We've got a customer who rents out robot welding cells to small body shops and trailer makers, and they need a new spot welding gun with its own transformer. The guns get hard use: spatter, knocks, a different operator every month. Figure on 120 a year, middle of the market on price. They want 72 kVA at half duty, a 260 mm throat between arm centres, and 2.3 kN at the tips from 6 bar air. It has to weld 280 mm in from a sheet's edge, open at least 30 mm between neighbouring spots and at least 100 mm to get past a flange. Panels can sit 10 mm off where the robot expects them, and the gun mustn't bend them.

The robots are of several makes. What they share is an ISO 9409-1-125-6-M10 wrist, 150 kg of payload, 6 bar air, 3 bar water, 440 V 60 Hz from a weld timer, and 24 V with on/off and analogue signals. No spare servo axis. The robot turns the gun every way up. Closed, and with its hoses, it should stay inside 1,300 long, 350 wide and 450 high. Caps are the standard 16 mm ISO 5821 ones on a 12 mm taper. Weld current must stay out of the wrist, and if the power drops while air is still on, the tips must let go of the panel. A fitter should get the gun off the robot with hand tools from outside, and put it back in the same place.

The maker is a general machine shop with laser cutting. There's no money for dies or moulds at this volume, and their bender can't put a tight bend in thick bar.

---

## What the tips ask of everything behind them

The caps meet 553 mm ahead of the jaw's pivot, so 2,300 N there is 2,300 × 0.553 = 1,272 N m at the pivot. The transformer gives about 72,000 / 5 = 14.4 kA, so the arms are both beams and water-cooled conductors. The gun also has to follow a misplaced panel in any attitude.

## Layout

| Choice | Taken | Rejected, and why |
|---|---|---|
| Jaw motion | Scissor: lower arm turns, upper arm fixed | Straight-acting cylinder over the tip: 100 mm of stroke and some 60 mm of piston and caps above the upper arm make the gun about 475 mm high, over the 450 limit |
| Cylinder's place | Above the transformer | Behind it: its 306 mm turns a length of 1,160 into 1,466, over 1,300 |
| Pull | Two pistons in tandem, 92 mm barrel | One piston needs 123 mm bore, and a stop piston round it about 135 mm. A 139 mm barrel would foul the frame under it unless the axis rises |
| Finding the panel | Whole gun rocks on trunnions, carried by air | A spring suits one attitude; turn the gun over and its weight acts the other way |

With one arm fixed, only the lower one needs a shunt that flexes with the jaw. The fixed cheeks bear on the front plate, as does the cylinder, so the welding force closes in the front of the gun and doesn't pass through the transformer.

## Three air drives

| Motion | Needs | Has at 6 bar |
|---|---|---|
| Jaw | 1,272 N m | 6,857 N × 0.209 m = 1,433 N m |
| Stop piston | Hold against 3,100 N of weld air | 3,760 N, 1.21 times |
| Equalizer | About 137 N m of gun weight (estimate, to be tested) | 2,720 N × 0.130 m = 354 N m |

**Tip force.** The jaw's drive gives 1,433 / 0.553 = 2,590 N before friction. Seals, bushes and the lower jaw's own weight may take 7 %, which leaves about 2,410 N. The pistons run in bores of 92 and 84 mm; with 90 and 82 mm only 2,295 N would be left, just short.

**Two openings.** The rod's full stroke is 44 mm. The front piston runs in a cup-shaped stop piston. While that is held on the port plate, the rod moves 14 mm and the tips open about 37 mm. Released, it travels 30 mm and the tips open about 117 mm. A 63 mm plunger opens the jaw with 1,870 N.

Another 6 mm lies beyond the closed position: 6 × 553 / 209 = 16 mm at the tips. I estimate that 5 mm goes into the give of arms and cheeks; the rest serves cap wear.

**Link.** The cylinder is rigid, while the jaw's ears follow an arc that rises 1.6 mm. A 30 mm link between clevis and ears takes that up at about 3 degrees.

**Equalizer.** Its cylinder has 5 mm of stroke, 130 mm behind the trunnions. That rocks the gun 1.1 degrees each way, or 772 × tan 1.1° = 15 mm at the tips. Between spots it pulls the gun home, nose up. For a spot, a two-channel regulator sets the pressures that balance the gun in that attitude. The cylinder stands on a swinging saddle, so its rod isn't bent.

## Arms that carry force and current

Each arm is 55 mm copper with a 47 mm spigot in a slit brass holder. At the shoulder the moment, without friction, is 2,590 × 0.331 = 857 N m; over a 47 mm section with a 14 mm bore that gives 85 MPa. A 3.5 mm fillet eases the corner, but the peak there is still 147 MPa at every spot. Soft copper would yield, so the bar must be ordered hard and its shoulder kept cool while the end is brazed; fatigue has to be worked out before release. Two clamp screws free a damaged arm, and a jacking thread opens the slit.

The holders must grip their cheeks without touching them electrically. Four steel sleeves pass through laminate tubes, and M8 12.9 screws press cheeks, laminate sheets and holder together with about 4 × 25 = 100 kN. With friction of 0.2 on two faces, at 37 mm mean radius, they hold about 1,480 N m against 2,590 × 0.449 = 1,163. That friction is a guess, and a quarter less of it or of the preload would let them slip. Grip on warm, crept laminate is to be tested; if it slips, the joint needs larger screws and sleeves, with more brass round them.

The pivot carries √(6,857² + 2,590²) = 7.3 kN. Half of that on each laminate bush is about 10 MPa.

## Materials and making at 120 a year

| Pieces | Material | Process, and what it asks |
|---|---|---|
| Side plates, cheeks | Steel S355, 10 mm | Laser-cut flat, then drilled and tapped; seats bored, and the side plates' recess and dowel slots milled |
| Base plate | Steel S235 | Sawn flat bar, milled, then drilled in a jig |
| Front plate, side blocks, saddle, fork | Aluminium 6061-T6 | Milled from plate |
| Holders | Brass C360 | Milled; slit sawn after the bore |
| Arms, shanks | Copper | Turned from hard bar |
| Bent arm ends | Copper | Milled from solid: a 38 mm radius in 40 mm bar is too tight for the bender |
| Terminal bar | Copper | 15 mm flat bar, bent at 17.5 mm inside radius; to be tried on their bender, else milled |
| Barrels, liner, stop piston | Aluminium 6061-T6 | Turned and hard anodised, as seals run in them |
| Piston rods | Steel C45 | Turned, ground, hard chromed |
| Pivot pin | Steel 42CrMo4 | Turned, hardened, ground |
| Pivot bushes, insulators | Phenolic laminate | Turned or routed |
| Rear cover | Aluminium A356 | Sand cast, drafted 1.5 degrees |
| Junction cover, socket carrier | PA12 | Sintered, so no mould |

Transformer, caps, shunt, valves, regulator, equalizer cylinder, limit switch, lifting eyes and fittings are bought.

## Water, air and leads

One water circuit cools upper arm, terminal bar and lower arm in series; another cools the transformer. In each arm a 6 mm tube takes water to the cap, and it returns round the tube. The bent end has a wide, rising way so that the tube can turn at 36 mm radius. Hoses to the lower arm pass close to the pivot, where the jaw moves them least. Sockets are wired on a carrier before the rear cover goes on, and a wall parts 440 V from 24 V.

## Building it, and taking it off the robot

The cylinder is built from its middle outward. Bus feet go on the transformer first, then front plate, cylinder, far cheek, moving jaw, fixed arm and near cheek. The side plates close round the finished gun.

The base plate is screwed to the bare wrist with six M10 screws, over a 5 mm laminate disc and insulating sleeves. The gun is lowered on four dowels and held by six M8 screws from the sides. For removal, only those six and the supplies come off. That frees over 100 kg, and a falling gun could injure the fitter. So two M8 lifting eyes stand on the cylinder's front cap, about over the centre of mass; each carries 140 kg in a straight pull. The robot holds the gun upright, and it must hang from both eyes before the screws come out.

## Check against the brief

| Target | Verdict |
|---|---|
| 2.3 kN at the tips | Not shown: 2,590 N before friction, and about 2,410 N if 7 % is lost, but that loss is a guess and 11 % would use up the margin. Tip force to be tested; if it falls short, the bores must grow |
| 72 kVA, half duty | Transformer rated for it; heating of the copper path to be tested |
| Throat 260, depth 280 | Met: 260 and 331 mm |
| Openings 30 and 100 | Met: 37 and 117 mm |
| Panel 10 mm off | Travel met, 15 mm each way; balance to be tested |
| 150 kg | To be weighed: I aimed at 105 kg, but the pieces add up to about 120. The centre of mass is to be checked against each robot's wrist |
| 1,300 × 350 × 450 | Met: about 1,160 × 315 × 400 with hoses and lifting eyes |
| Wrist, caps | Met: both standard interfaces |
| 440 V, 24 V and 6 bar; no servo axis | Met: transformer, valves and regulator suit the supplies, and air drives all three motions |
| Hard use, spatter | To be tested on the bare hoses and shunt; guards for them aren't in the model yet |
| 3 bar water | Flow to be tested; I estimate a 2 bar drop through the arms |
| No current in the wrist | Insulated; to be tested |
| Power loss | Met while air remains: both valves spring back and the tips open wide |
| Off and on from outside, same place | Removal met: six screws outside, and two eyes for the hoist. How level the gun hangs is to be tested. The dowels' 0.1 mm of play can shift the tips about 0.4 mm sideways; to be tested |
| 120 a year, no dies or moulds | Met: the sand-cast cover needs only a pattern and a core box |
| Middle price | Not costed |

Weak spots still open: the equalizer holds 354 / 137 = 2.6 times the gun's weight, so a robot stop at three times can push the gun off its home for a moment. Either the customer agrees to gentler stops, which I must ask, or the equalizer needs a larger bore. The holder's grip depends on friction, and only 3.5 mm of brass lies over its sleeve holes, where the stress must be calculated. The transformer's pad screws can be reached only with the front plate off; the customer has yet to say if that suits his fitters.

design.py (build123d, millimetres) builds the pieces and their assembly, and ends with product, the parts list, where each made piece names the folder of its shop programs. Its other words: bodies: what moves as one, the first standing still; joins: how the copies of a body hold; joints: a tree, each at 0 in the pose drawn; after: joints that move first; stops: copies that meet at the end of a range; loops: pins that close a linkage; followers: pushed along until they touch; springs: their two ends; cables: drawn only; order: each copy with the way it comes from, and how far; show: about six seconds of the product at work; stands: false if it is held, hung or bolted down; mounted: what a wall, door or bench holds; part_of: the larger machine; yearly: how many are made in a year; spec: the ratings, loads, sizes and flows of such a product; drives: what moves each axis; tools: tool points with their payload. Part 1 of 4:

FILE: design.py
"""Robot spot welding gun: pneumatic scissor type, 72 kVA, 260 throat, two-stroke cylinder.

The outer cheeks hold the upper arm fast. The inner cheeks carry the lower arm and cross the pivot up to two
ears, which the cylinder pulls to close the tips. The whole gun rocks a little on trunnions in its cradle,
where a short air cylinder locks it between spots and carries its weight while it welds.
Gun coordinates: x = 0 at the jaw pivot, y = 0 in the middle plane, z = 0 at the tips of the screws that go into the robot's wrist.
"""
from math import acos, atan2, cos, hypot, pi, radians, sin, tan

from build123d import *


# ---------------------------------------------------------------- standard sizes
G18, G14 = 9.73, 13.16  # G1/8 and G1/4 pipe threads
PITCH = {3: 0.5, 4: 0.7, 5: 0.8, 6: 1, 8: 1.25, 10: 1.5, 16: 1.5, 20: 1.5, G18: 0.907, G14: 1.337}
TAP_DRILL = {3: 2.5, 4: 3.3, 5: 4.2, 6: 5, 8: 6.8, 10: 8.5, 16: 14.5, 20: 18.5, G18: 8.8, G14: 11.8}
CLEAR = {3: 3.4, 4: 4.5, 5: 5.5, 6: 6.6, 8: 9, 10: 11}
HEAD = {3: 5.5, 4: 7, 5: 8.5, 6: 10, 8: 13, 10: 16}  # ISO 4762
KEY = {3: 2.5, 4: 3, 5: 4, 6: 5, 8: 6, 10: 8}
COUNTERBORE = {8: (14, 9), 10: (18, 11)}
WASHER = {4: (4.3, 9, 0.8), 5: (5.3, 10, 1), 6: (6.4, 12, 1.6), 8: (8.4, 16, 1.6), 10: (10.5, 20, 2)}  # ISO 7089
SPRING_WASHER = (8.4, 18, 2)  # DIN 6796, pressed flat
GROOVE_WIDTH = {1.5: 2, 2: 2.7, 2.5: 3.3, 3: 4, 3.5: 4.7}  # by O-ring cord
LEAD_IN, RUN, SLIP, COATED, PRESS = 0.5, 0.05, 0.02, 0.15, 0.05  # chamfer; on the diameter: running play, locating play, play before anodising, interference
BUSH_RUN = 0.1  # play in a bush as turned; pressing it in takes 0.03 to 0.05 of that
PORT_DEPTH, WAY_D = 8, 6  # tapped length of a port; drilled air and water ways

# ---------------------------------------------------------------- skeleton
BASE_Z = 14  # the cradle's underside, which lies on the wrist
PIVOT = (0, 103)
TRUNNION = (-219, 174)
LOWER_Z, THROAT, TIP_X = 74, 260, 553
UPPER_Z, TIP_Z = LOWER_Z + THROAT, LOWER_Z + THROAT / 2
AXIS_Z = 312  # cylinder axis
EAR = (-26, AXIS_Z)
STROKE, WORK_STROKE, WEAR_STROKE = 44, 14, 6  # wide open, working gap, reserve for worn caps and for the give of the arms
JAW_OPEN, ROCK = 12, 1.1  # degrees: the jaw wide open; the gun each way in its cradle. Its home is nose up, with the fixed tip 15 clear of the sheet

# ---------------------------------------------------------------- transformer (NAAMS gun transformer case)
CASE_W, CASE_H, CASE_REAR = 171, 127, -460
CASE_Z = TRUNNION[1]
SIDE_PITCH, TOP_PITCH = 76.2, 101.6
FRONT_BOLT_X, REAR_BOLT_X = -171, -409
PAD_X, PAD_OUT, PAD_H, PAD_Y = FRONT_BOLT_X + 41.5, 17.4, 50, (6, 66)
CASE_FRONT, CASE_TOP = PAD_X - PAD_OUT, CASE_Z + CASE_H / 2
PAD_SCREWS = [(y, z) for y in (36, 56) for z in (-12.5, 12.5)]
CORE_X, CORE_L, CORE_W, CORE_H, CORE_LEG, WINDOW = -295, 212, 166, 120, 58, (25, 62)
COIL_T, TURN_T, COIL_GAP, PAD_ROOT, RESIN_T = 12, 9, 1.5, 31, 13  # three primary pancakes between two secondary sheets
WATER_PORTS = [(-156, -75), (-182, -75)]
COVER_DEPTH, COVER_WALL, COVER_BACK, COVER_R, COVER_EDGE, COVER_DRAFT = 96, 4, 8, 14, 10, 1.5
POST_L, POSTS = 90, [(y, z) for y in (-62, 62) for z in (-40, 40)]
POWER_SOCKET, CONTROL_SOCKET, SOCKET_FLANGE, SOCKET_SPOT = (24, 40), (-40, 20), (10, 8), 20  # y and thread; flats over the thread and thickness; spot face over the thread
GASKET_T, GASKET_SET, GASKET_HOLE, STUD_BOSS = 2, 1.6, 13, 14  # free, and as the posts let the cover squeeze it
SOCKET_PLATE, SOCKET_LEG, SOCKET_FEET, SOCKET_FOOT_T, PARTITION = (124, 64, 9), (3, 40), [(-70, 0), (70, 0)], 6, 5.5  # the sockets' carrier
STUDS = [(-16, -10), (16, -10), (0, 18)]  # two phases and earth, about the power socket
GROMMET_X, GROMMET_Y, GROMMET_HOLE, GROMMET_R = -518, -20, 20, 4.6
COVER_EARTH, POST_SPOT, LUG_T, LUG_REACH, LUG_L = (-8, -41), 20, 1, 7.5, 12
CASE_EARTH, EARTH_BOSS = (-55, -48), (16, 1)  # a bare boss on the case's front
RATING, RATING_T, RATING_X, RATING_RIVETS = (78, 50), 0.8, -503, (70, 42)

# ---------------------------------------------------------------- cradle
SIDE_Y, SIDE_T = 100, 10
SIDE_OUT = SIDE_Y + SIDE_T
SIDE_FRONT, SIDE_TOP = -68, 240
SIDE_OUTLINE = [(SIDE_FRONT, BASE_Z, 0), (-95, 82, 27), (-150, 144, -35), (-195, 230, 10), (-426, 230, 10), (-408, 42, 28)]
BASE_L, BASE_T, RECESS_L, RECESS_H, RECESS_T = 200, 20, 149, 37, 2
BASE_X, BASE_DRAINS = SIDE_FRONT - BASE_L / 2, (170, 120)
BASE_SCREW_X, BASE_ROW_Z, SPARE_ROW_Z = (-200, -156, -80), BASE_Z + BASE_T / 2, BASE_Z + 28
DOWEL, BASE_DOWEL_X, BASE_DOWEL_OUT, DOWEL_SLOT = (12, 30), (-240, -118), 4, (12.1, 4.5)  # the cradle is lowered on these
FLANGE_PCD, FLANGE_PILOT, FLANGE_DOWEL = 125, (80, 5), 10  # ISO 9409-1-125-6-M10
DISC_D, DISC_T, DISC_BORE = 166, 5, 60  # insulates the gun from the robot
FLANGE_HOLE, FLANGE_SLEEVE_RIM, FLANGE_WASHER = 13, (28, 2), (10.5, 25, 4)  # DIN 7349 washers
TIE_BAR, TIE_BAR_D, TIE_BAR_TAP = (-410, 44), 20, 16
TRUNNION_D, TRUNNION_HEAD, TRUNNION_OUT, TRUNNION_SEAT, TRUNNION_CB = 22, 28, 127, 1.5, (17, 11)
BUSH_D, BUSH_FLANGE = 30, (45, 3)
CARRIER_T, CARRIER_H, CARRIER_X = 12, 120, (-246, -148)
GUIDE_HOLE, GUIDE_D, GUIDE_NECK, GUIDE_FLANGE, GUIDE_WASHER, GUIDE_RECESS, GUIDE_WEB = 27, 18, 16, 36, (45, 6), 24, 3
SIDE_PLAY, INNER_PLAY = 0.2, 0.8  # outside and inside each side plate; the plates spring to suit the width of the case
MANIFOLD_X, MANIFOLD_Z, MANIFOLD_T, MANIFOLD_OUT, MANIFOLD_FOOT = -352, (116, 245), 20, 40, (19, 8)
BARB_OUT, BARB_Z = 28, [126 + 26 * k for k in range(5)]  # four for water, air on top
AIR_OUTLETS = (BARB_OUT, 11)
AIR_NOTCH = (12, 217)  # width and lower centre, behind the manifold
MANIFOLD_SCREWS = [(-332.5, 139), (-332.5, 217)]
BOX_X, BOX_Z, BOX, BOX_WALL, BOX_PLATE_T = -331, 191, (98, 62, 25), 2.5, 4
BOX_PLATE_SCREWS, BOX_SCREWS, STRIP_SCREWS = [(-40, 41), (40, 41)], [(-38, -14), (38, -14)], [(-22, 0), (22, 0)]
BOX_LEAD_Z, BOX_LEAD_OUT, BOX_NOTCH, STRIP_T = 8, 10, 6, 8.5
WRAP_SCREW, WRAP_SLOPE, P_CLIP, P_CLIP_REACH = (-224, 209), 22, (12, 1.5), 14  # the clip: width and wall; from its screw to its loop

# ---------------------------------------------------------------- equalizer, under the transformer
SADDLE, SADDLE_SIZE, SADDLE_BUSH, SADDLE_SEAT = (-349, 28), (100, 199, 24), (14, 6), 7  # its journals' axis lies in the floor of its channel
EQUALIZER_BORE, EQUALIZER_ROD, EQUALIZER_STROKE, EQUALIZER_PISTON_T = 80, 25, 5, 16
EQUALIZER_W, EQUALIZER_H, EQUALIZER_OUT, EQUALIZER_PITCH, EQUALIZER_PORTS = 94, 46, 11.5, 74, [(-20, 8), (-20, 38)]
EQUALIZER_SCREWS = [(s * EQUALIZER_PITCH / 2, t * EQUALIZER_PITCH / 2) for s in (-1, 1) for t in (-1, 1)]
EYE_PIN_Z, EYE_STUD_L = 14, 15
EYE_Z = SADDLE[1] + EQUALIZER_H + EQUALIZER_OUT
EQUALIZER_PIN = (SADDLE[0], EYE_Z + EYE_PIN_Z)
FORK_T, FORK_HEEL, FORK_W = 22, 25, 128
REGULATOR, REGULATOR_BODY, REGULATOR_FOOT, REGULATOR_PITCH = (-6, -83), (62, 30, 50), (86, 4), 78
REGULATOR_OUTLETS, REGULATOR_INLET, REGULATOR_PLUG = (16, 32), (3, -9), (-20, -8)
AIR_TUBE_D, PUSH_IN_D, PUSH_IN_L, PUSH_IN_RISE = 6, 10, 16, {6: 16, G18: 12}

# ---------------------------------------------------------------- frame of the gun
FRONT_X, FRONT_T = -68, 30
FRONT_REAR = FRONT_X - FRONT_T
FRONT_HALF = [(60, 84, 10), (115, 138, 3), (106, 188, 12), (115, 242, -35), (58, 323, 22)]
PILOT_D, PILOT_L, NOTCH_W = 76, 3, 42
BUS_WINDOW = (60, 106, 259)  # width, bottom, top
CYLINDER_SCREWS = [(s * y, z) for s in (-1, 1) for y, z in ((50, AXIS_Z), (34, 271))]
BLOCK_T, BLOCK_SCREW_Z, TIE_SCREW_X = 16, 22, (-135, -112)
BLOCK_Y = CASE_W / 2 - BLOCK_T / 2
BLOCK_SCREWS = [(s * BLOCK_Y, CASE_Z + t * BLOCK_SCREW_Z) for s in (-1, 1) for t in (-1, 1)]
TIE_T, TIE_REAR, TIE_W, TIE_SINK, TIE_NOTCH_X = 10, -186, 130, 5.7, -115
CHEEK_T, MOVING_Y, FIXED_Y = 10, 32, 45  # thickness; inner faces
FIXED_OUT = FIXED_Y + CHEEK_T
BRACKET, BRACKET_Z = (34, 166, 18), 204
BRACKET_BOLTS = [(-50, BRACKET_Z + s * 55) for s in (-1, 1)]
BRACKET_SCREW_Z, BRACKET_Y = [BRACKET_Z + k * 72 for k in (-1, 0, 1)], FIXED_OUT + BRACKET[2] / 2
FIXED_OUTLINE = [(*PIVOT, 37), (97, 164, -60), (123, 276, -22), (148, 298, 0), (146, 366, 2), (72, 358, 10), (8, 310, -20),
                 (FRONT_X, 290, 0), (FRONT_X, 121, 0), (-47, 111, -10)]
FIXED_HOLES = [(-11, 189, 34), (-20, 236, 32), (57, 259, 28), (107, 333, 5)]
MOVING_OUTLINE = [(*PIVOT, 40), (-5, 49, -12), (34, 62, 20), (148, 42, 0), (148, 110, 0), (88, 160, -50), (*EAR, 25)]
MOVING_HOLES = [(0, 192, 32), (-12, 246, 26)]
MOVING_WORK_HOLES = [(20, 154), (-20, 279)]  # hold the cheek on the mill
PIVOT_D, PIVOT_THREAD, PIVOT_END = 30, 20, 79
PIVOT_BUSH_D, PIVOT_FLANGE, PIVOT_SHIM = 38, (70, 2.4), (42, 0.5)  # DIN 988 shims, chosen for 0.1 of side play
PIVOT_WASHER, PIVOT_NUT = (60, 4), (41, 18)

# ---------------------------------------------------------------- holders, arms and electrodes
HOLDER_X, HOLDER_STEP, HOLDER_REAR, HOLDER_W = 222, 150, 58, 60
HOLDER_FLAT, HOLDER_CROWN, TAIL_OUTER, TAIL_INNER = 37, 9, 34, 38  # from the arm's axis; the tail lies between the cheeks
HOLDER_BOLTS = [(x, 2 + s * 25) for x in (85, 140) for s in (-1, 1)]  # x, and inward from the arm's axis
# Four steel sleeves pass through each holder in laminate tubes, and stand in the cheeks. Screws at 35 N m press the cheeks on the holder with
# 100 kN, so friction holds 1490 N m against the tip force's 1165; if it slipped, the tubes would bear 11 MPa
SLEEVE_D, SLEEVE_SEAT, SLEEVE_TAP, SLEEVE_TUBE_D, CREEPAGE = 12, 5, 22, 15, 3
CLAMP_X, JACK_X, CLAMP_DROP, CLAMP_CB = (168, 204), 186, 29, (13.5, 8)
SLIT_W, SLIT_SAW, SLIT_END = 2, 50, 172
SLIT_DROP = 46.5  # the saw's centre under the arm's axis
INLET_X, OUTLET_X, CHAMBER_X = 70, 121, 116
ARM_D, ARM_END, ARM_BORE, ARM_WIDE_BORE = 55, 490, 14, (16, 186)
SPIGOT, SPIGOT_R, NOSE, NOSE_GROOVE = (47, 70), 3.5, (22, 16), 18  # 85 MPa at the shoulder, 147 in its fillet
BEND_D, BEND_R, BEND_DROP, BEND_SOCKET, BEND_EDGE = 40, 38, 46, 30, 6
BEND_WAY, BEND_WAY_SLOPE, BEND_WAY_Z, BEND_RAMP_Z, BEND_MOUTH = 18, 8, 10.7, 1, (12, 3.5)  # the rising way and its height on the tip line; the ramp's foot; the lead-in
BEND_LEG = TIP_X - ARM_END + BEND_SOCKET
TAPER, SHANK_SEAT, CAP_SEAT = 0.1, (18, 18), (12, 8)  # 1:10; diameter at the mouth, length engaged
CAP_D, CAP_L, CAP_SOCKET, SHANK_BORE, SHANK_HEX, SHANK_GAP = 16, 23, 12, 8.5, (22, 7), 2  # ISO 5821 cap
SHANK_L = THROAT / 2 - BEND_DROP - CAP_L  # seat's mouth to cap's mouth
TUBE_D, TUBE_BORE, TUBE_R, TUBE_GUIDE, INLET_DEPTH = 6, 4.5, 36, 9, 20
FITTING_HEAD, FITTING_NECK, FITTING_L, FITTING_SOCKET, FITTING_SEAL, FITTING_RELIEF = (17, 10), (8, 19), 42, (5.8, 10), (6.6, 26), 2.5
TUBE_X = HOLDER_REAR + FITTING_L - FITTING_SOCKET[1]

# ---------------------------------------------------------------- bus bars and shunt
BUS_W, FOOT_T, FOOT_TAB_T, FOOT_TAB = 50, 14, 20, (30, 60)
BUS_X, TAB_Z, TAB_SCREW_Y = PAD_X + FOOT_TAB_T, sum(FOOT_TAB) / 2, 13
BUS_TOP, BUS_SCREWS = UPPER_Z - TAIL_INNER, [(101, -18), (101, 18)]
STRAP_T, STRAP_Z, STRAP_R, STRAP_LAP = 16, 254, 26, (15, 44)  # thickness, top face, outer radius, and its lap under the bus
BUS_OUTLINE = [(STRAP_LAP[0], STRAP_Z, 0), (STRAP_LAP[1], STRAP_Z - 20, -20), (75, 284, 35), (110, BUS_TOP, 0), (79, BUS_TOP, 0), (61, 294, -18), (STRAP_LAP[0], 266, 0)]
TERMINAL_T, TERMINAL_Z, TERMINAL_END, TERMINAL_R, TERMINAL_SLOPE, TERMINAL_LUG = 15, 214.5, 142, 25, 32, 30
SHUNT_T, SHUNT_X, SHUNT_PACKS = 16, 76, 16
SHUNT_Z = (LOWER_Z + TAIL_INNER, TERMINAL_Z - TERMINAL_T / 2)
SHUNT_CLAMP_X, SHUNT_CLAMP = 118.5, (38, BUS_W, 5)
SHUNT_SCREWS = [(SHUNT_CLAMP_X + x, y) for x in (-9, 9) for y in (-12, 12)]
TERMINAL_PORTS = (97, SHUNT_CLAMP_X)  # near, far
EARTH_X, EARTH_CB, EARTH_T = PAD_X + FOOT_T / 2, (16, 7), CASE_W / 2 - BLOCK_T - PAD_Y[1]

# ---------------------------------------------------------------- cylinder
BORE, BARREL_D, CUP_BORE, ROD_D, STUD_D, PLUNGER_D = 92, 96, 84, 22, 16, 63
END_PLATE, END_CORNER, TIE_ROD_PITCH, TIE_ROD_D = (130, 120), 8, 100, 8
FRONT_CAP_T, REAR_CAP_T, REAR_CAP_X, MID_X, MID_T, PLUG_L = 24, 16, -388, -241, 14, 8
TIE_RODS = [(y, z) for y in (-TIE_ROD_PITCH / 2, TIE_ROD_PITCH / 2) for z in (-TIE_ROD_PITCH / 2, TIE_ROD_PITCH / 2)]
TIE_ROD_X, TIE_ROD_THREAD = (-418, -106), 22
LIFT_Y = 30  # two lifting eyes on the front cap, about over the centre of mass
FRONT_BARREL_L, REAR_BARREL_L = FRONT_REAR - FRONT_CAP_T - MID_X - MID_T / 2, MID_X - MID_T / 2 - REAR_CAP_X
HEAD_X = FRONT_REAR - FRONT_CAP_T - PLUG_L  # inner face of the front cap
PISTON_T, CUP_FLOOR, PISTON_PLAY, GUIDE_RING = 22, 10, 0.5, (BORE - 3, 8)
STOP_X = MID_X + MID_T / 2 + PLUG_L  # rear faces, tips closed: the stop piston's rim lies on the port plate
CUP_DEPTH = HEAD_X - (STROKE - WORK_STROKE) - CUP_FLOOR - STOP_X
FRONT_PISTON_X, FRONT_PISTON_T = STOP_X + WEAR_STROKE, CUP_DEPTH - WEAR_STROKE - WORK_STROKE
REAR_PISTON_X = MID_X - MID_T / 2 - PLUG_L - STROKE - 1 - PISTON_T
PLUNGER_L, AIR_RECESS, ROD_SOCKET, STUD_L = 61, (40, 8), 10, 17
STATIC_GROOVE, PISTON_GROOVE, CUP_GROOVE, PLUNGER_GROOVE, ROD_GROOVE, GLAND_GROOVE = BORE - 4, BORE - 6, CUP_BORE - 6, PLUNGER_D - 6, 27.2, 29
LINER_D, LINER_L, LINER_FLANGE_T, FACE_GROOVE, VENT_R, REAR_PORT = 71, 61, 3, 68, 41, (19, 20)
GLAND_D, GLAND_FLANGE, SCRAPER, SCRAPER_SINK = 32, (36, 3), (28, 4), 2.5
SNAP_RING, SNAP_GROOVE = (26, 29.45, 1.2), (29.4, 1.3)
ROD_FLATS, FRONT_FLATS_L, REAR_FLATS_L, SPANNER_PINS = 19, 8, 18, (6, 8, 40)  # the pin holes: diameter, depth, pitch
GLAND_L = FRONT_CAP_T + PLUG_L - 2  # the rod's flats stay ahead of the scraper
MID_PORT_ANGLE, MID_SEAT_R, MID_WAY_R = 26, 46, 30
LINK_PITCH, LINK_W, CLEVIS_PIN_D, EAR_PIN_D, LINK_BUSH_WALL = 30, 20, 12, 16, 1
CLEVIS, CLEVIS_PIN_Z, CLEVIS_ROOT = (40, 26), 32, 19
CLEVIS_X = EAR[0] - LINK_PITCH - CLEVIS_PIN_Z
CLIP, CLIP_Y = (9, 18.5, 1.1), CLEVIS[0] / 2 + 0.1  # DIN 6799
GLAND_SEALS, PISTON_SEAL_Z, PISTON_GUIDE_Z, PLUNGER_SEAL_Z = (5, 14), 5.5, 15, 5 - PLUNGER_L
CUP_SEAL_Z, CUP_GUIDE_Z, FRONT_SEAL_Z = CUP_DEPTH + CUP_FLOOR / 2, (9, CUP_DEPTH - 9), FRONT_PISTON_T - 4
REAR_STUD_L, FRONT_STUD_L, CLEVIS_STUD_L = 26, FRONT_PISTON_T - AIR_RECESS[1] - ROD_SOCKET + STUD_L, CLEVIS_ROOT
REAR_ROD_WAY, RELIEF, CROSS_HOLE = 10, (13.8, 3), (4, 4)  # bore; diameter and width; diameter and distance from the shoulder
FRONT_ROD_X, REAR_ROD_X = FRONT_PISTON_X + FRONT_PISTON_T - AIR_RECESS[1], REAR_PISTON_X + PISTON_T - AIR_RECESS[1]
FRONT_ROD_L, REAR_ROD_L = CLEVIS_X - FRONT_ROD_X, FRONT_PISTON_X + ROD_SOCKET - REAR_ROD_X
PLUG_SEAL = PLUG_L / 2 - 0.3
COLLAR_D, STRIKER_D, STRIKER_Y = 26, 10, 138
COLLAR_L = MOVING_Y - LINK_W / 2 - 0.4

# ---------------------------------------------------------------- valves, switch and hoses
VALVE_PLATE_T, VALVE_PLATE_X, VALVE_PLATE_H, VALVE_Z = 6, (-404, -266), 36, 300
VALVE_Y = END_PLATE[0] / 2 + VALVE_PLATE_T
VALVE_PLATE_SCREWS = [(REAR_CAP_X - REAR_CAP_T / 2, VALVE_Z + s * 12) for s in (-1, 1)]
STROKE_VALVE = dict(x=-302, length=48, height=35, thick=22, top=317, pitch=19)  # near side, coil to the rear
WELD_VALVE = dict(x=-330, length=72, height=40, thick=27, top=321, pitch=24)  # far side, coil to the front
VALVE_SCREW_DROP, PILOT_BLOCK, COIL_L, PLUG_DROP = 12, 21, 30, 30
ELBOW_RISE, BARB_ROOT, BARB_L, BARB_D, ANGLE_STEM = 15, 6, 20, 8.5, 22
THREAD_L, SHORT_NIPPLE, LONG_NIPPLE, HOSE_D, CLAMP_W = 7, 18, 30, 14, 8
RELIEF_BAND, TIE_BAND, TIE_PITCH, LEAD_D, WRAP_D, POWER_D = (3.6, 1.2), (4.8, 1), HOSE_D - 1, 5, 12, 10
SWITCH_PLATE_T = 3
SWITCH_PLATE_OUTLINE = [(95, 368, 0), (68, 368, 0), (8, 306, -20), (-30, 283, 3), (-30, 209, 3), (55, 206, 0), (95, 279, 0)]
SWITCH, SWITCH_BODY, SWITCH_SCREWS = (24, 242), (32, 60, 40), [(x, z) for x in (-11, 11) for z in (-24, 24)]
SWITCH_HEAD, SWITCH_SHAFT, ROLLER_ARM, ROLLER_D = (28, 26, 36), 43, 29, 17  # the shaft stands above the body's middle
LEVER_OUT, LEVER_LEAN = 13, 4  # the lever is clamped on its shaft leaning back; the striker turns it 19 degrees, and it trips at 10

AIR_BAR, WATER_BAR, TIP_FORCE = 6, 3, 2300
PULL = round(AIR_BAR / 10 * pi / 4 * (BORE ** 2 + CUP_BORE ** 2 - 2 * ROD_D ** 2))  # N, two pistons in tandem; the jaw's lever passes 0.38 of it to the tips
STOP_FORCE = round(AIR_BAR / 10 * pi / 4 * (BORE ** 2 - ROD_D ** 2))  # 1.21 times what the weld air in its cup pushes back with; the plunger opens the jaw with 1870 N
EQUALIZER_FORCE = round(AIR_BAR / 10 * pi / 4 * (EQUALIZER_BORE ** 2 - EQUALIZER_ROD ** 2))  # 354 N m about the trunnions, against 137 of the gun's weight

X, Y, Z = Vector(1, 0, 0), Vector(0, 1, 0), Vector(0, 0, 1)
UNDER, ABOVE = (Align.CENTER, Align.CENTER, Align.MAX), (Align.CENTER, Align.CENTER, Align.MIN)


# ================================================================ features
def about(origin, points, *height):
    """Points of the gun's side view, measured from a piece's origin."""
    return [(p[0] - origin[0], p[1] - origin[1], *p[2:], *height) for p in points]


def outline(corners, plane=Plane.XY):
    """Straight edges tangent to circles (x, y, r), anticlockwise; r < 0 is a hollow corner, r = 0 a sharp one."""
    edges = []
    for (x0, y0, r0), (x1, y1, r1) in zip(corners, corners[1:] + corners[:1]):
        normal = atan2(y1 - y0, x1 - x0) - acos((r0 - r1) / hypot(x1 - x0, y1 - y0))
        edges.append([Vector(x + r * cos(normal), y + r * sin(normal)) for x, y, r in ((x0, y0, r0), (x1, y1, r1))])
    with BuildSketch(plane) as sketch:
        with BuildLine():
            for (start, end), (following, _), corner in zip(edges, edges[1:] + edges[:1], corners[1:] + corners[:1]):
                Line(start, end)
                if corner[2]:
                    TangentArc(end, following, tangent=end - start)
        make_face()
    return sketch.sketch


def section(*corners):
    """Half section of a turned piece through (diameter, z) or (diameter, z, chamfer)."""
    with BuildSketch(Plane.XZ) as sketch:
        Polygon(*[(c[0] / 2, c[1]) for c in corners], align=None)
        for d, z, size in [c for c in corners if len(c) == 3]:
            chamfer(sketch.vertices().sort_by_distance((d / 2, z, 0))[0], size)
    return sketch.sketch


def on_face(points, out):
    return Locations(*[Plane(origin=p, z_dir=out).location for p in points])


def bore(points, out, d, depth):
    with on_face(points, out):
        Cylinder(d / 2, depth, align=UNDER, mode=Mode.SUBTRACT)


def drilled(points, out, d, depth, point=118):
    """A way that ends in its drill's point."""
    bore(points, out, d, depth)
    with on_face([Vector(p) - out * depth for p in points], out):
        Cone(0, d / 2, d / 2 / tan(radians(point / 2)), align=UNDER, mode=Mode.SUBTRACT)


def lead_in(points, out, d, size=LEAD_IN):
    with on_face(points, out):
        Cone(d / 2, d / 2 + size, size, align=UNDER, mode=Mode.SUBTRACT)


def seat(points, out, d, depth):
    """A reamed or bored hole with a lead-in."""
    bore(points, out, d, depth)
    lead_in(points, out, d)


def tapped(points, out, d, depth):
    """A blind thread, drilled three pitches deeper."""
    bore(points, out, d, depth)
    bore(points, out, TAP_DRILL[d], depth + 3 * PITCH[d])


def counterbored(points, out, d, depth):
    bore(points, out, CLEAR[d], depth)
    bore(points, out, *COUNTERBORE[d])


def port(points, out, depth):
    """A G1/8 port, and the way drilled on from it."""
    tapped(points, out, G18, PORT_DEPTH)
    bore(points, out, WAY_D, depth)


def groove(inner, outer, z, width, centre=(0, 0)):
    """A ring groove about z, centred on that height."""
    revolve(section((inner, z - width / 2), (outer, z - width / 2), (outer, z + width / 2), (inner, z + width / 2)).moved(Pos(*centre)),
            Axis((*centre, 0), Z), mode=Mode.SUBTRACT)


def hexagon(flats, z0, z1, mode=Mode.ADD, centre=(0, 0)):
    with BuildSketch(Plane.XY.offset(z0)) as sketch:
        with Locations(centre):
            RegularPolygon(flats / 2, 6, major_radius=False)
    extrude(sketch.sketch, z1 - z0, mode=mode)


def spanner_flats(width, z0, z1):
    """Two flats for a spanner, which look along x."""
    with Locations(*[(s * width, 0, z0) for s in (-1, 1)]):
        Box(width, 2 * width, z1 - z0, align=ABOVE, mode=Mode.SUBTRACT)


def ring(inner, outer, length, edge=0.3):
    with BuildPart() as part:
        revolve(section((inner, 0, edge), (outer, 0, edge), (outer, length, edge), (inner, length, edge)), Axis.Z)
    return part.part


def flanged_bush(inner, outer, length, flange, edge=LEAD_IN):
    """The flange stands on z = 0, the body hangs under it."""
    with BuildPart() as part:
        revolve(section((inner, -length, edge), (outer, -length, edge), (outer, 0), (flange[0], 0), (flange[0], flange[1], edge), (inner, flange[1], edge)), Axis.Z)
    return part.part


# ================================================================ cradle
def side_plate(outer, taps):
    """Origin on the trunnion. outer: the face that looks away from the gun; taps: further tapped holes by size."""
    with BuildPart() as part:
        extrude(outline(about(TRUNNION, SIDE_OUTLINE)), SIDE_T)
        face, out = SIDE_T * (outer > 0), Z * outer
        with on_face(about(TRUNNION, [(SIDE_FRONT - RECESS_L / 2 + 5, BASE_Z + RECESS_H / 2 - 5)], face), Z):
            Box(RECESS_L + 10, RECESS_H + 10, 2 * RECESS_T, mode=Mode.SUBTRACT)
        fillet(part.edges().filter_by(Axis.Z).sort_by_distance((*about(TRUNNION, [(SIDE_FRONT - RECESS_L, BASE_Z + RECESS_H)])[0], face))[0], 4)
        seat([(0, 0, face)], out, BUSH_D, SIDE_T)
        bore(about(TRUNNION, [(REAR_BOLT_X, CASE_Z + s * SIDE_PITCH / 2) for s in (-1, 1)], face), out, GUIDE_HOLE, SIDE_T)
        bore(about(TRUNNION, [TIE_BAR] + [(x, z) for x in BASE_SCREW_X for z in (BASE_ROW_Z, SPARE_ROW_Z)], face), out, CLEAR[8], SIDE_T)
        for d, spots in taps.items():
            bore(about(TRUNNION, spots, face), out, d, SIDE_T)
        # In the inner face: the seat of the saddle's bush, and slots with flared mouths for the base plate's dowels
        seat(about(TRUNNION, [SADDLE], SIDE_T - face), -out, SADDLE_BUSH[0], SADDLE_SEAT)
        with BuildSketch(Plane.XY.offset(SIDE_T - face)):
            with Locations(*about(TRUNNION, [(x, BASE_Z) for x in BASE_DOWEL_X])):
                SlotCenterToCenter(BASE_T, DOWEL_SLOT[0], rotation=90)
                Rectangle(DOWEL_SLOT[0], DOWEL_SLOT[0], rotation=45)
        extrude(amount=DOWEL_SLOT[1], both=True, mode=Mode.SUBTRACT)
    return part.part


def make_near_side_plate():
    with BuildPart() as part:
        add(side_plate(1, {6: MANIFOLD_SCREWS}))
        with BuildSketch():  # lets the equalizer's air in from the manifold's back
            with Locations(*about(TRUNNION, [(MANIFOLD_X, SIDE_TOP)])):
                SlotCenterToCenter(2 * (SIDE_TOP - AIR_NOTCH[1]), AIR_NOTCH[0], rotation=90)
        extrude(amount=SIDE_T, mode=Mode.SUBTRACT)
    return part.part


def make_far_side_plate():
    plate, box = ([(BOX_X + x, BOX_Z + z) for x, z in spots] for spots in (BOX_PLATE_SCREWS, BOX_SCREWS))
    return side_plate(-1, {5: plate + [WRAP_SCREW], 4: box})


FLANGE_SPOTS = [tuple(place.position)[:2] for place in PolarLocations(FLANGE_PCD / 2, 6, 30).local_locations]


def make_base_plate():
    """The robot's adapter: it is screwed to the wrist first, and the cradle is lowered over it and screwed on from the sides."""
    with BuildPart() as part:
        Box(BASE_L, 2 * SIDE_Y, BASE_T, align=ABOVE)
        chamfer(part.faces().sort_by(Axis.Z)[-1].edges(), 1)
        # Recess for the insulating disc, and room round the robot's screws and dowel
        seat([(0, 0, 0)], -Z, DISC_D, DISC_T)
        bore([(0, 0, 0)], -Z, FLANGE_PILOT[0], BASE_T)
        bore([(*spot, 0) for spot in FLANGE_SPOTS], -Z, FLANGE_HOLE, BASE_T)
        bore([(FLANGE_PCD / 2, 0, 0)], -Z, FLANGE_DOWEL + 2 * CREEPAGE, BASE_T)
        with GridLocations(*BASE_DRAINS, 2, 2):
            Hole(CLEAR[6] / 2)
        for s in (-1, 1):
            tapped([(x - BASE_X, s * SIDE_Y, BASE_T / 2) for x in BASE_SCREW_X], Y * s, 8, 18)
            seat([(x - BASE_X, s * SIDE_Y, BASE_T / 2) for x in BASE_DOWEL_X], Y * s, DOWEL[0], DOWEL[1] - BASE_DOWEL_OUT)
    return part.part


def make_insulating_disc():
    """Bonded into the base plate. It lies on the robot flange ISO 9409-1-125-6-M10, with its pilot in the flange's recess"""
    pilot, drop = FLANGE_PILOT
    with BuildPart() as part:
        revolve(section((DISC_BORE, -drop), (pilot - SLIP, -drop, LEAD_IN), (pilot - SLIP, 0), (DISC_D - 0.1, 0), (DISC_D - 0.1, DISC_T), (DISC_BORE, DISC_T)), Axis.Z)
        bore([(*spot, DISC_T) for spot in FLANGE_SPOTS], Z, FLANGE_HOLE, DISC_T)
        seat([(FLANGE_PCD / 2, 0, 0)], -Z, FLANGE_DOWEL, DISC_T)
    return part.part


def make_flange_sleeve():
    """Bonded in with the disc, so that it stays in the base plate and no water stands round it"""
    return flanged_bush(FLANGE_WASHER[0], FLANGE_HOLE - 0.1, BASE_T - 0.3, FLANGE_SLEEVE_RIM, 0.3)


def make_tie_bar():
    with BuildPart() as part:
        revolve(section((0, -SIDE_Y), (TIE_BAR_D, -SIDE_Y, LEAD_IN), (TIE_BAR_D, SIDE_Y, LEAD_IN), (0, SIDE_Y)), Axis.Z)
        for s in (-1, 1):
            tapped([(0, 0, s * SIDE_Y)], Z * s, 8, TIE_BAR_TAP)
    return part.part


def make_trunnion_bush():
    return flanged_bush(TRUNNION_D, BUSH_D + PRESS, SIDE_OUT - CASE_W / 2 - CARRIER_T - INNER_PLAY, BUSH_FLANGE)


TRUNNION_Y = CASE_W / 2 + CARRIER_T - TRUNNION_SEAT


def make_trunnion_pin():
    """Its head takes the side thrust on the bush's flange, and so keeps the bush in."""
    length, shoulder, journal = TRUNNION_OUT - TRUNNION_Y, SIDE_OUT + BUSH_FLANGE[1] + SIDE_PLAY - TRUNNION_Y, TRUNNION_D - BUSH_RUN
    with BuildPart() as part:
        revolve(section((CLEAR[10], 0), (journal, 0, 0.3), (journal, shoulder), (TRUNNION_HEAD, shoulder, 0.3), (TRUNNION_HEAD, length, 1.5), (CLEAR[10], length)), Axis.Z)
        bore([(0, 0, length)], Z, *TRUNNION_CB)
    return part.part


def make_trunnion_plate():
    rear, front = (x - TRUNNION[0] for x in CARRIER_X)
    with BuildPart() as part:
        with BuildSketch():
            with Locations(((rear + front) / 2, 0)):
                RectangleRounded(front - rear, CARRIER_H, 3)
        extrude(amount=CARRIER_T)
        bore([(FRONT_BOLT_X - TRUNNION[0], s * SIDE_PITCH / 2, CARRIER_T) for s in (-1, 1)], Z, CLEAR[10], CARRIER_T)
        seat([(0, 0, CARRIER_T)], Z, TRUNNION_D, TRUNNION_SEAT)
        bore([(0, 0, CARRIER_T)], Z, 10, CARRIER_T)
    return part.part


def make_guide_sleeve():
    """Guides the side plate, and clears its hole over the whole rocking. The bolt bears on its neck, so no preload passes through the acetal washer"""
    shoulder, flange = -INNER_PLAY - SIDE_T - SIDE_PLAY, SIDE_Y - INNER_PLAY - CASE_W / 2
    with BuildPart() as part:
        revolve(section((CLEAR[10], shoulder - GUIDE_WEB, 0.3), (GUIDE_NECK - BUSH_RUN, shoulder - GUIDE_WEB, 0.3), (GUIDE_NECK - BUSH_RUN, shoulder), (GUIDE_D, shoulder), (GUIDE_D, 0),
                        (GUIDE_FLANGE, 0), (GUIDE_FLANGE, flange, LEAD_IN), (CLEAR[10], flange, LEAD_IN)), Axis.Z)
    return part.part


def make_guide_washer():
    d, thick = GUIDE_WASHER
    with BuildPart() as part:
        revolve(section((GUIDE_NECK, 0, 0.3), (d, 0, LEAD_IN), (d, thick, LEAD_IN), (GUIDE_RECESS, thick, LEAD_IN), (GUIDE_RECESS, GUIDE_WEB), (GUIDE_NECK, GUIDE_WEB)), Axis.Z)
    return part.part


MANIFOLD = (MANIFOLD_X, sum(MANIFOLD_Z) / 2)


def make_manifold():
    height, half = MANIFOLD_Z[1] - MANIFOLD_Z[0], MANIFOLD_T / 2
    *water, air = [z - MANIFOLD[1] for z in BARB_Z]
    with BuildPart() as part:
        Box(MANIFOLD_T, height, MANIFOLD_OUT, align=ABOVE)
        with Locations((half + MANIFOLD_FOOT[0] / 2, 0)):
            Box(MANIFOLD_FOOT[0], height, MANIFOLD_FOOT[1], align=ABOVE)
        bore(about(MANIFOLD, MANIFOLD_SCREWS, MANIFOLD_FOOT[1]), Z, CLEAR[6], MANIFOLD_FOOT[1])
        bore([(-half, y, BARB_OUT) for y in water], -X, G18, MANIFOLD_T)
        # The air inlet branches to both valves, and through a cross drilling from the back to the equalizer
        port([(-half, air, BARB_OUT)], -X, half + 3)
        port([(0, height / 2, z) for z in AIR_OUTLETS], Y, height / 2 - air)
        bore([(0, air, 0)], -Z, 6, 6.5)
        bore([(0, air, 0)], -Z, TAP_DRILL[6], BARB_OUT)
    return part.part


def make_junction_plate():
    top = SIDE_TOP - BOX_Z
    with BuildPart() as part:
        with BuildSketch():
            with Locations((0, (top - BOX[1] / 2) / 2)):
                RectangleRounded(BOX[0], top + BOX[1] / 2, 2)
        extrude(amount=BOX_PLATE_T)
        for spots, d in ((BOX_PLATE_SCREWS, CLEAR[5]), (BOX_SCREWS, CLEAR[4]), (STRIP_SCREWS, 3)):
            bore([(*p, BOX_PLATE_T) for p in spots], Z, d, BOX_PLATE_T)
    return part.part


def make_junction_cover():
    length, width, height = BOX
    with BuildPart() as part:
        with BuildSketch():
            RectangleRounded(length, width, 2)
        extrude(amount=height)
        with Locations((0, 0, height - BOX_WALL)):
            Box(length - 2 * BOX_WALL, width - 2 * BOX_WALL, height, align=UNDER, mode=Mode.SUBTRACT)
        with Locations(*BOX_SCREWS):  # bosses
            Cylinder(6, height, align=ABOVE)
        bore([(*p, height) for p in BOX_SCREWS], Z, CLEAR[4], height)
        lead_in([(*p, height) for p in BOX_SCREWS], Z, CLEAR[4], 2.3)
        # Notches for the switch lead and for the control cable
        with BuildSketch(Plane.YZ.offset(-length / 2)):
            with Locations((BOX_LEAD_Z, 0)):
                SlotCenterToCenter(2 * BOX_LEAD_OUT, BOX_NOTCH, rotation=90)
        extrude(amount=BOX_WALL, mode=Mode.SUBTRACT)
        with BuildSketch(Plane.XZ.offset(-width / 2)):
            SlotCenterToCenter(2 * BOX_LEAD_OUT, BOX_NOTCH, rotation=90)
        extrude(amount=BOX_WALL, mode=Mode.SUBTRACT)
    return part.part


def make_terminal_strip():
    with BuildPart() as part:
        Box(52, 16, STRIP_T, align=ABOVE)
        with GridLocations(9, 0, 5, 1):
            Box(1.5, 16, 15, align=ABOVE)
        bore([(*p, STRIP_T) for p in STRIP_SCREWS], Z, CLEAR[3], STRIP_T)
    return part.part


# ================================================================ equalizer
def make_saddle():
    """Carries the equalizer's cylinder, and swings on two dowels to follow its pin. Origin on their axis."""
    length, width, height = SADDLE_SIZE
    screws = [(*spot, -height / 2) for spot in EQUALIZER_SCREWS]
    with BuildPart() as part:
        Box(length, width, height)
        Box(length, EQUALIZER_W + 2, height, align=ABOVE, mode=Mode.SUBTRACT)
        bore(screws, -Z, CLEAR[10], height)
        lead_in(screws, -Z, CLEAR[10], TIE_SINK)
        tapped([(REGULATOR[0] + s * REGULATOR_PITCH / 2, REGULATOR[1], height / 2) for s in (-1, 1)], Z, 4, 10)
        for s in (-1, 1):
            seat([(0, s * width / 2, 0)], Y * s, DOWEL[0], width / 2 - SADDLE_DOWEL_Y)
    return part.part


SADDLE_DOWEL_Y = SIDE_Y + SADDLE_SEAT - 0.3 - DOWEL[1]
EQUALIZER_MOUTHS = [(EQUALIZER_W / 2, y, z) for y, z in EQUALIZER_PORTS]


def make_equalizer_cylinder():
    """Its own bumpers end the gun's rocking."""
    with BuildPart() as part:
        Box(EQUALIZER_W, EQUALIZER_W, EQUALIZER_H, align=ABOVE)
        chamfer(part.edges().filter_by(Axis.Z), 4)
        with Locations((0, 0, EQUALIZER_H / 2)):
            Cylinder(EQUALIZER_BORE / 2, EQUALIZER_PISTON_T + EQUALIZER_STROKE, mode=Mode.SUBTRACT)
        bore([(0, 0, EQUALIZER_H)], Z, EQUALIZER_ROD + RUN, EQUALIZER_H / 2)
        bore([(*spot, 0) for spot in EQUALIZER_SCREWS], -Z, 10, 18)
        bore(EQUALIZER_MOUTHS, X, G18, PORT_DEPTH + 1)
        for (_, y, z), s in zip(EQUALIZER_MOUTHS, (-1, 1)):
            bore([(EQUALIZER_W / 2, y, z)], X, 4, EQUALIZER_W / 2 - 18)
            bore([(20, y, z)], Z * s, 4, EQUALIZER_H / 2 - 8)
    return part.part


def make_equalizer_rod():
    """Origin in the rod's end."""
    piston = -EQUALIZER_OUT - (EQUALIZER_H - EQUALIZER_PISTON_T) / 2
    with BuildPart() as part:
        revolve(section((0, piston - EQUALIZER_PISTON_T), (EQUALIZER_BORE - 0.1, piston - EQUALIZER_PISTON_T), (EQUALIZER_BORE - 0.1, piston), (EQUALIZER_ROD, piston), (EQUALIZER_ROD, 0, LEAD_IN), (0, 0)), Axis.Z)
        spanner_flats(EQUALIZER_ROD - 3, -6, 0)
        bore([(0, 0, 0)], Z, STUD_D, EYE_STUD_L + 3)
    return part.part


def make_rod_eye():
    """Origin in its shoulder."""
    with BuildPart() as part:
        Box(LINK_W, LINK_W, EYE_PIN_Z + LINK_W / 2, align=ABOVE)
        revolve(section((0, -EYE_STUD_L), (STUD_D, -EYE_STUD_L, 1.2), (STUD_D, 0), (0, 0)), Axis.Z)
        groove(RELIEF[0], STUD_D, -RELIEF[1] / 2, RELIEF[1])
        for s in (-1, 1):
            seat([(0, s * LINK_W / 2, EYE_PIN_Z)], Y * s, CLEVIS_PIN_D + 2 * LINK_BUSH_WALL, LINK_W / 2)
    return part.part


def make_equalizer_fork():
    """Hangs under the transformer; origin between its screws, in the face that bears on the case, and z points down."""
    pin, width, gap = EQUALIZER_PIN[0] - REAR_BOLT_X, CLEVIS[0] / 2, (LINK_W + 0.4) / 2
    half = [(8 - FORK_HEEL, 8 - FORK_W / 2, 8), (6, 8 - FORK_W / 2, 8), (pin - 12, -width - 10, -10), (pin + FORK_T / 2, -width, 0), (pin + FORK_T / 2, -gap, 0), (pin - 11, 4.5 - gap, -4.5)]
    with BuildPart() as part:
        extrude(outline(half + [(x, -y, r) for x, y, r in half[::-1]]), FORK_T)
        counterbored([(0, s * TOP_PITCH / 2, FORK_T) for s in (-1, 1)], Z, 10, FORK_T)
        for s in (-1, 1):
            seat([(pin, s * width, CASE_Z - CASE_H / 2 - EQUALIZER_PIN[1])], Y * s, CLEVIS_PIN_D, width)
    return part.part


REGULATOR_TUBES = [((REGULATOR_BODY[0] / 2, 0, z), X) for z in REGULATOR_OUTLETS] + [((*REGULATOR_INLET, REGULATOR_BODY[2]), Z)]


def make_regulator():
    """Origin in the middle of its foot. It has push-in collets for both outlets and the supply, and an M12 plug."""
    length, width, height = REGULATOR_BODY
    with BuildPart() as part:
        Box(length, width, height, align=ABOVE)
        Box(REGULATOR_FOOT[0], width, REGULATOR_FOOT[1], align=ABOVE)
        bore([(s * REGULATOR_PITCH / 2, 0, REGULATOR_FOOT[1]) for s in (-1, 1)], Z, CLEAR[4], REGULATOR_FOOT[1])
        for mouth, out in REGULATOR_TUBES:
            with on_face([mouth], out):
                Cylinder(PUSH_IN_D / 2, 3, align=ABOVE)
            bore([Vector(mouth) + out * 3], out, AIR_TUBE_D, 12)
        with Locations((*REGULATOR_PLUG, height)):
            Cylinder(6, 14, align=ABOVE)
    return part.part


# ================================================================ transformer; origin on the pads' face, x along the gun
CASE_HOLES = [((x - PAD_X, s * CASE_W / 2, t * SIDE_PITCH / 2), Y * s) for x in (FRONT_BOLT_X, REAR_BOLT_X) for s in (-1, 1) for t in (-1, 1)]
CASE_HOLES += [((x - PAD_X, t * TOP_PITCH / 2, s * CASE_H / 2), Z * s) for x in (FRONT_BOLT_X, REAR_BOLT_X) for s in (-1, 1) for t in (-1, 1)]
CASE_PORTS = [(x - PAD_X, y, CASE_H / 2) for x, y in WATER_PORTS]
CASE_POSTS = [(CASE_REAR - PAD_X, y, z) for y, z in POSTS + SOCKET_FEET]
CASE_STUDS = [(POWER_SOCKET[0] + y, z) for y, z in STUDS] + [(CONTROL_SOCKET[0], -20)]  # primary and earth terminals, thermostat outlet
CASE_EARTH_MOUTH = (EARTH_BOSS[1] - PAD_OUT, *CASE_EARTH)
PAD_HOLES = [(0, s * y, z) for y, z in PAD_SCREWS for s in (-1, 1)]


def make_transformer_case():
    length = CASE_FRONT - CASE_REAR
    with BuildPart() as part:
        with Locations((-PAD_OUT - length / 2, 0, 0)):
            Box(length, CASE_W, CASE_H)
        fillet(part.edges().filter_by(Axis.X), 3)
        with Locations((CORE_X - PAD_X, 0, 0)):
            Box(CORE_L, CORE_W, CORE_H, mode=Mode.SUBTRACT)
        with Locations((-PAD_OUT - length / 2 + 15, 0, 0)):
            Box(length - 10, 2 * PAD_Y[1] + 1, WINDOW[1] + 2, mode=Mode.SUBTRACT)
        for mouth, out in CASE_HOLES:
            bore([mouth], out, 10, 17.5)
        bore(CASE_PORTS, Z, G18, PORT_DEPTH + 1)
        bore(CASE_POSTS, -X, 5, 12)
        with on_face([(CASE_REAR - PAD_X, y, z) for y, z in CASE_STUDS], -X):
            Cylinder(STUD_BOSS / 2, 12, align=ABOVE)
        with on_face([CASE_EARTH_MOUTH], X):
            Cylinder(EARTH_BOSS[0] / 2, EARTH_BOSS[1], align=UNDER)
        bore([CASE_EARTH_MOUTH], X, 6, 14)
    return part.part


def make_transformer_core():
    """Two cut cores side by side, wound from insulated strip of electrical steel; together they make the middle leg"""
    with BuildPart() as part:
        with BuildSketch(Plane.YZ):
            with GridLocations(CORE_W / 2, 0, 2, 1):
                RectangleRounded(CORE_W / 2, CORE_H, CORE_LEG / 2)
                Rectangle(*WINDOW, mode=Mode.SUBTRACT)
        extrude(amount=CORE_L / 2, both=True)
    return part.part


def winding(thickness, shift=0):
    """One flat turn round the core's middle leg."""
    with BuildSketch(Plane.XY.offset(-thickness / 2).shift_origin((shift, 0, -thickness / 2))) as sketch:
        RectangleRounded(CORE_L + 2 * WINDOW[0], CORE_LEG + 2 * WINDOW[0] - 2, WINDOW[0] - 2)
        Rectangle(CORE_L, CORE_LEG, mode=Mode.SUBTRACT)
    return sketch.sketch


def make_primary_coil():
    with BuildPart() as part:
        extrude(winding(COIL_T), COIL_T)
    return part.part

def make_secondary():
    """Two C-shaped copper sheets in parallel, which end in the pads."""
    middle, level = CORE_X - PAD_X, (COIL_T + TURN_T) / 2 + COIL_GAP
    with BuildPart() as part:
        for s in (-1, 1):
            extrude(winding(TURN_T, middle).moved(Pos(0, 0, s * level)), TURN_T)
            with Locations((middle + CORE_L / 2, 0, s * level)):
                Box(-middle - CORE_L / 2 - PAD_ROOT, 2 * (CORE_LEG / 2 + WINDOW[0] - 1), TURN_T, align=(Align.MIN, Align.CENTER, Align.CENTER))
        with Locations((-PAD_ROOT, 0, 0)):
            Box(PAD_ROOT, 2 * PAD_Y[1], PAD_H, align=(Align.MIN, Align.CENTER, Align.CENTER))
        Box(2 * (-middle - CORE_L / 2), 2 * PAD_Y[0], PAD_H, mode=Mode.SUBTRACT)
        bore(PAD_HOLES, X, 8, 18)
    return part.part


def make_pad_potting():
    with BuildPart() as part:
        with Locations((-PAD_OUT - RESIN_T / 2, 0, 0)):
            Box(RESIN_T, 2 * PAD_Y[1] + 1, WINDOW[1] + 2)
            with GridLocations(0, sum(PAD_Y), 1, 2):
                Box(RESIN_T, PAD_Y[1] - PAD_Y[0], PAD_H, mode=Mode.SUBTRACT)
    return part.part


def cover_wall(out, along, across):
    """The plane of a drafted wall of the rear cover, in the cover's coordinates (x to the near side, y up, z to the rear)."""
    lean = radians(COVER_DRAFT)
    half = abs(out.X) * CASE_W / 2 + abs(out.Y) * CASE_H / 2
    return Plane(out * (half - along * tan(lean)) + Z * along + across, x_dir=Z * cos(lean) - out * sin(lean), z_dir=out * cos(lean) + Z * sin(lean))


GROMMET_FACE = cover_wall(Y, CASE_REAR - GROMMET_X, X * -GROMMET_Y)
RATING_FACE = cover_wall(-X, CASE_REAR - RATING_X, Vector())
RIVETS = [(s * RATING_RIVETS[0] / 2, t * RATING_RIVETS[1] / 2) for s in (-1, 1) for t in (-1, 1)]
SOCKETS = [(-y, 0, thread) for y, thread in (POWER_SOCKET, CONTROL_SOCKET)]


def cover_form(inset, top, rim_stock=0):
    """The drafted outside of the cover, or with an inset its hollow."""
    grown = 2 * rim_stock * tan(radians(COVER_DRAFT))
    with BuildPart() as part:
        with BuildSketch(Plane.XY.offset(-rim_stock)):
            RectangleRounded(CASE_W - 2 * inset + grown, CASE_H - 2 * inset + grown, COVER_R - inset + grown / 2)
        extrude(amount=top + rim_stock, taper=COVER_DRAFT)
        fillet(part.faces().sort_by(Axis.Z)[-1].edges(), COVER_EDGE - inset)
    return part.part


def make_rear_cover():
    with BuildPart() as part:
        add(cover_form(0, COVER_DEPTH, -GASKET_SET))
        add(cover_form(COVER_WALL, COVER_DEPTH - COVER_BACK), mode=Mode.SUBTRACT)
        # Spot faces and holes for the posts, the earth screw and the two sockets
        for x, y, d, pad in [(*p, CLEAR[5], POST_SPOT) for p in POSTS] + [(*COVER_EARTH, 5, POST_SPOT)] + [(x, y, thread + 0.5, thread + SOCKET_SPOT) for x, y, thread in SOCKETS]:
            bore([(x, y, COVER_DEPTH)], Z, d, COVER_BACK)
            bore([(x, y, POST_L)], Z, pad, POST_L - COVER_DEPTH + COVER_BACK + 1)
        bore([GROMMET_FACE.origin], GROMMET_FACE.z_dir, GROMMET_HOLE, COVER_WALL + 1)
        bore([RATING_FACE.from_local_coords(p) for p in RIVETS], RATING_FACE.z_dir, 2.1, COVER_WALL + 1)
    return part.part


def make_cover_gasket():
    """Covers the case's whole back, and is located by the posts"""
    with BuildPart() as part:
        with BuildSketch():
            RectangleRounded(CASE_W, CASE_H, COVER_R)
            with Locations(*POSTS, *SOCKET_FEET):
                Circle(GASKET_HOLE / 2, mode=Mode.SUBTRACT)
            with Locations(*[(-y, z) for y, z in CASE_STUDS]):
                Circle((STUD_BOSS + 1) / 2, mode=Mode.SUBTRACT)
        extrude(amount=GASKET_T)
    return part.part


def make_socket_carrier():
    """Stands on the case and holds both sockets by their hexagons, so that they are wired in the open and can't turn.
    Its middle wall parts the 440 V from the 24 V"""
    (length, width, thick), (wall, leg), top = SOCKET_PLATE, SOCKET_LEG, COVER_DEPTH - COVER_BACK - 1
    with BuildPart() as part:
        with Locations((PARTITION, 0, GASKET_T)):
            Box(wall, CASE_H, top, align=ABOVE)
        add(cover_form(COVER_WALL + 1, top), mode=Mode.INTERSECT)
        with Locations((0, 0, top)):
            Box(length, width, thick, align=UNDER)
        for x, y in SOCKET_FEET:
            side = (length - wall) / 2 * x / abs(x)
            with Locations((side, y, GASKET_T)):
                Box(wall, leg, top - GASKET_T, align=ABOVE)
            with Locations(((side + x) / 2, y, GASKET_T)):
                Box(abs(x - side), GASKET_HOLE - 1, SOCKET_FOOT_T - GASKET_T, align=ABOVE)
            with Locations((x, y)):
                Cylinder((GASKET_HOLE - 1) / 2, SOCKET_FOOT_T, align=ABOVE)
        bore([(*spot, SOCKET_FOOT_T) for spot in SOCKET_FEET], Z, CLEAR[5], SOCKET_FOOT_T)
        for x, y, thread in SOCKETS:
            hexagon(thread + SOCKET_FLANGE[0] + 0.5, POST_L - SOCKET_FLANGE[1], top, Mode.SUBTRACT, (x, y))
            bore([(x, y, top)], Z, thread - 5, thick)
    return part.part


def make_rating_plate():
    with BuildPart() as part:
        with BuildSketch():
            RectangleRounded(*RATING, 2)
            with Locations(*RIVETS):
                Circle(2.1 / 2, mode=Mode.SUBTRACT)
        extrude(amount=RATING_T)
    return part.part


def make_cover_post():
    with BuildPart() as part:
        hexagon(10, 0, POST_L)
        Cylinder(2.5, 10, align=UNDER)
        bore([(0, 0, POST_L)], Z, 5, 14)
    return part.part


def socket(thread, length):
    """A round socket, fitted from inside: its hexagon with an O-ring lies under z = 0, and with its nut off the cover slides away over it"""
    with BuildPart() as part:
        revolve(section((0, -20), (thread - 6, -20), (thread - 6, 0), (thread, 0), (thread, 16), (thread - 2, 16), (thread - 2, length, 0.8), (thread - 6, length), (thread - 6, 14), (0, 14)), Axis.Z)
        hexagon(thread + SOCKET_FLANGE[0], -SOCKET_FLANGE[1], 0)
        groove(thread + 2.4, thread + 2.4 + 2 * GROOVE_WIDTH[2], 0, 3)
        with Locations((0, 0, 14)):
            with PolarLocations(thread / 4, 3 if thread > 30 else 12):
                Cylinder(thread ** 2 / 500, length - 17, align=ABOVE)
            with Locations((0, thread / 2 - 3)):
                Box(2, 1.6, length - 16, align=ABOVE)
    return part.part


def socket_nut(thread):
    with BuildPart() as part:
        hexagon(thread + 6, 0, 5)
        Hole(thread / 2)
    return part.part


GROMMET_WAYS = [place.position for place in PolarLocations(GROMMET_R, 4, 45).local_locations]


def make_grommet():
    """Grips each of four leads in a hole of its own."""
    neck = GROMMET_HOLE + 1.2
    with BuildPart() as part:
        revolve(section((0, -COVER_WALL - 2), (24, -COVER_WALL - 2, 1.5), (24, -COVER_WALL), (neck, -COVER_WALL), (neck, 0), (26, 0), (26, 2, 1), (0, 2)), Axis.Z)
        with Locations(*GROMMET_WAYS):
            Hole(LEAD_D / 2)
    return part.part


def make_earth_lug():
    """A ring lug with an upright barrel."""
    with BuildPart() as part:
        extrude(outline([(0, 0, 5), (LUG_REACH, 0, 2.4)]), LUG_T)
        with Locations((LUG_REACH, 0)):
            Cylinder(2.3, LUG_L, align=ABOVE)
        bore([(0, 0, LUG_T)], Z, WASHER[5][0], LUG_T)
    return part.part


# ================================================================ frame of the gun
def make_front_plate():
    """Origin on the cylinder's axis, in the rear face."""
    origin, (width, bottom, top) = (0, AXIS_Z), BUS_WINDOW
    with BuildPart() as part:
        extrude(outline(about(origin, FRONT_HALF + [(-y, z, r) for y, z, r in FRONT_HALF[::-1]])), FRONT_T)
        with BuildSketch():
            with Locations((0, (bottom + top) / 2 - AXIS_Z)):
                RectangleRounded(width, top - bottom, 8.5)
        extrude(amount=FRONT_T, mode=Mode.SUBTRACT)
        seat([(0, 0, 0)], -Z, PILOT_D, FRONT_T)
        with Locations((0, PILOT_D / 2, 0)):  # the mouth of the notch is squared off, so that it has no feather edge
            Box(NOTCH_W, PILOT_D / 2, FRONT_T, align=ABOVE, mode=Mode.SUBTRACT)
        counterbored(about(origin, CYLINDER_SCREWS + BLOCK_SCREWS, FRONT_T), Z, 8, FRONT_T)
        tapped(about(origin, [(s * BRACKET_Y, z) for s in (-1, 1) for z in BRACKET_SCREW_Z], FRONT_T), Z, 8, 18)
    return part.part


def make_side_block():
    """Origin in the middle of the front edge of its inner face."""
    with BuildPart() as part:
        Box(FRONT_REAR - CASE_FRONT, CASE_H, BLOCK_T, align=(Align.MAX, Align.CENTER, Align.MIN))
        tapped([(0, s * BLOCK_SCREW_Z, BLOCK_T / 2) for s in (-1, 1)], X, 8, 17)
        for s in (-1, 1):
            tapped([(x - FRONT_REAR, s * CASE_H / 2, BLOCK_T / 2) for x in TIE_SCREW_X], Y * s, 8, 17)
        bore([(EARTH_X - FRONT_REAR, 0, BLOCK_T)], Z, CLEAR[6], BLOCK_T)
        bore([(EARTH_X - FRONT_REAR, 0, BLOCK_T)], Z, *EARTH_CB)
    return part.part
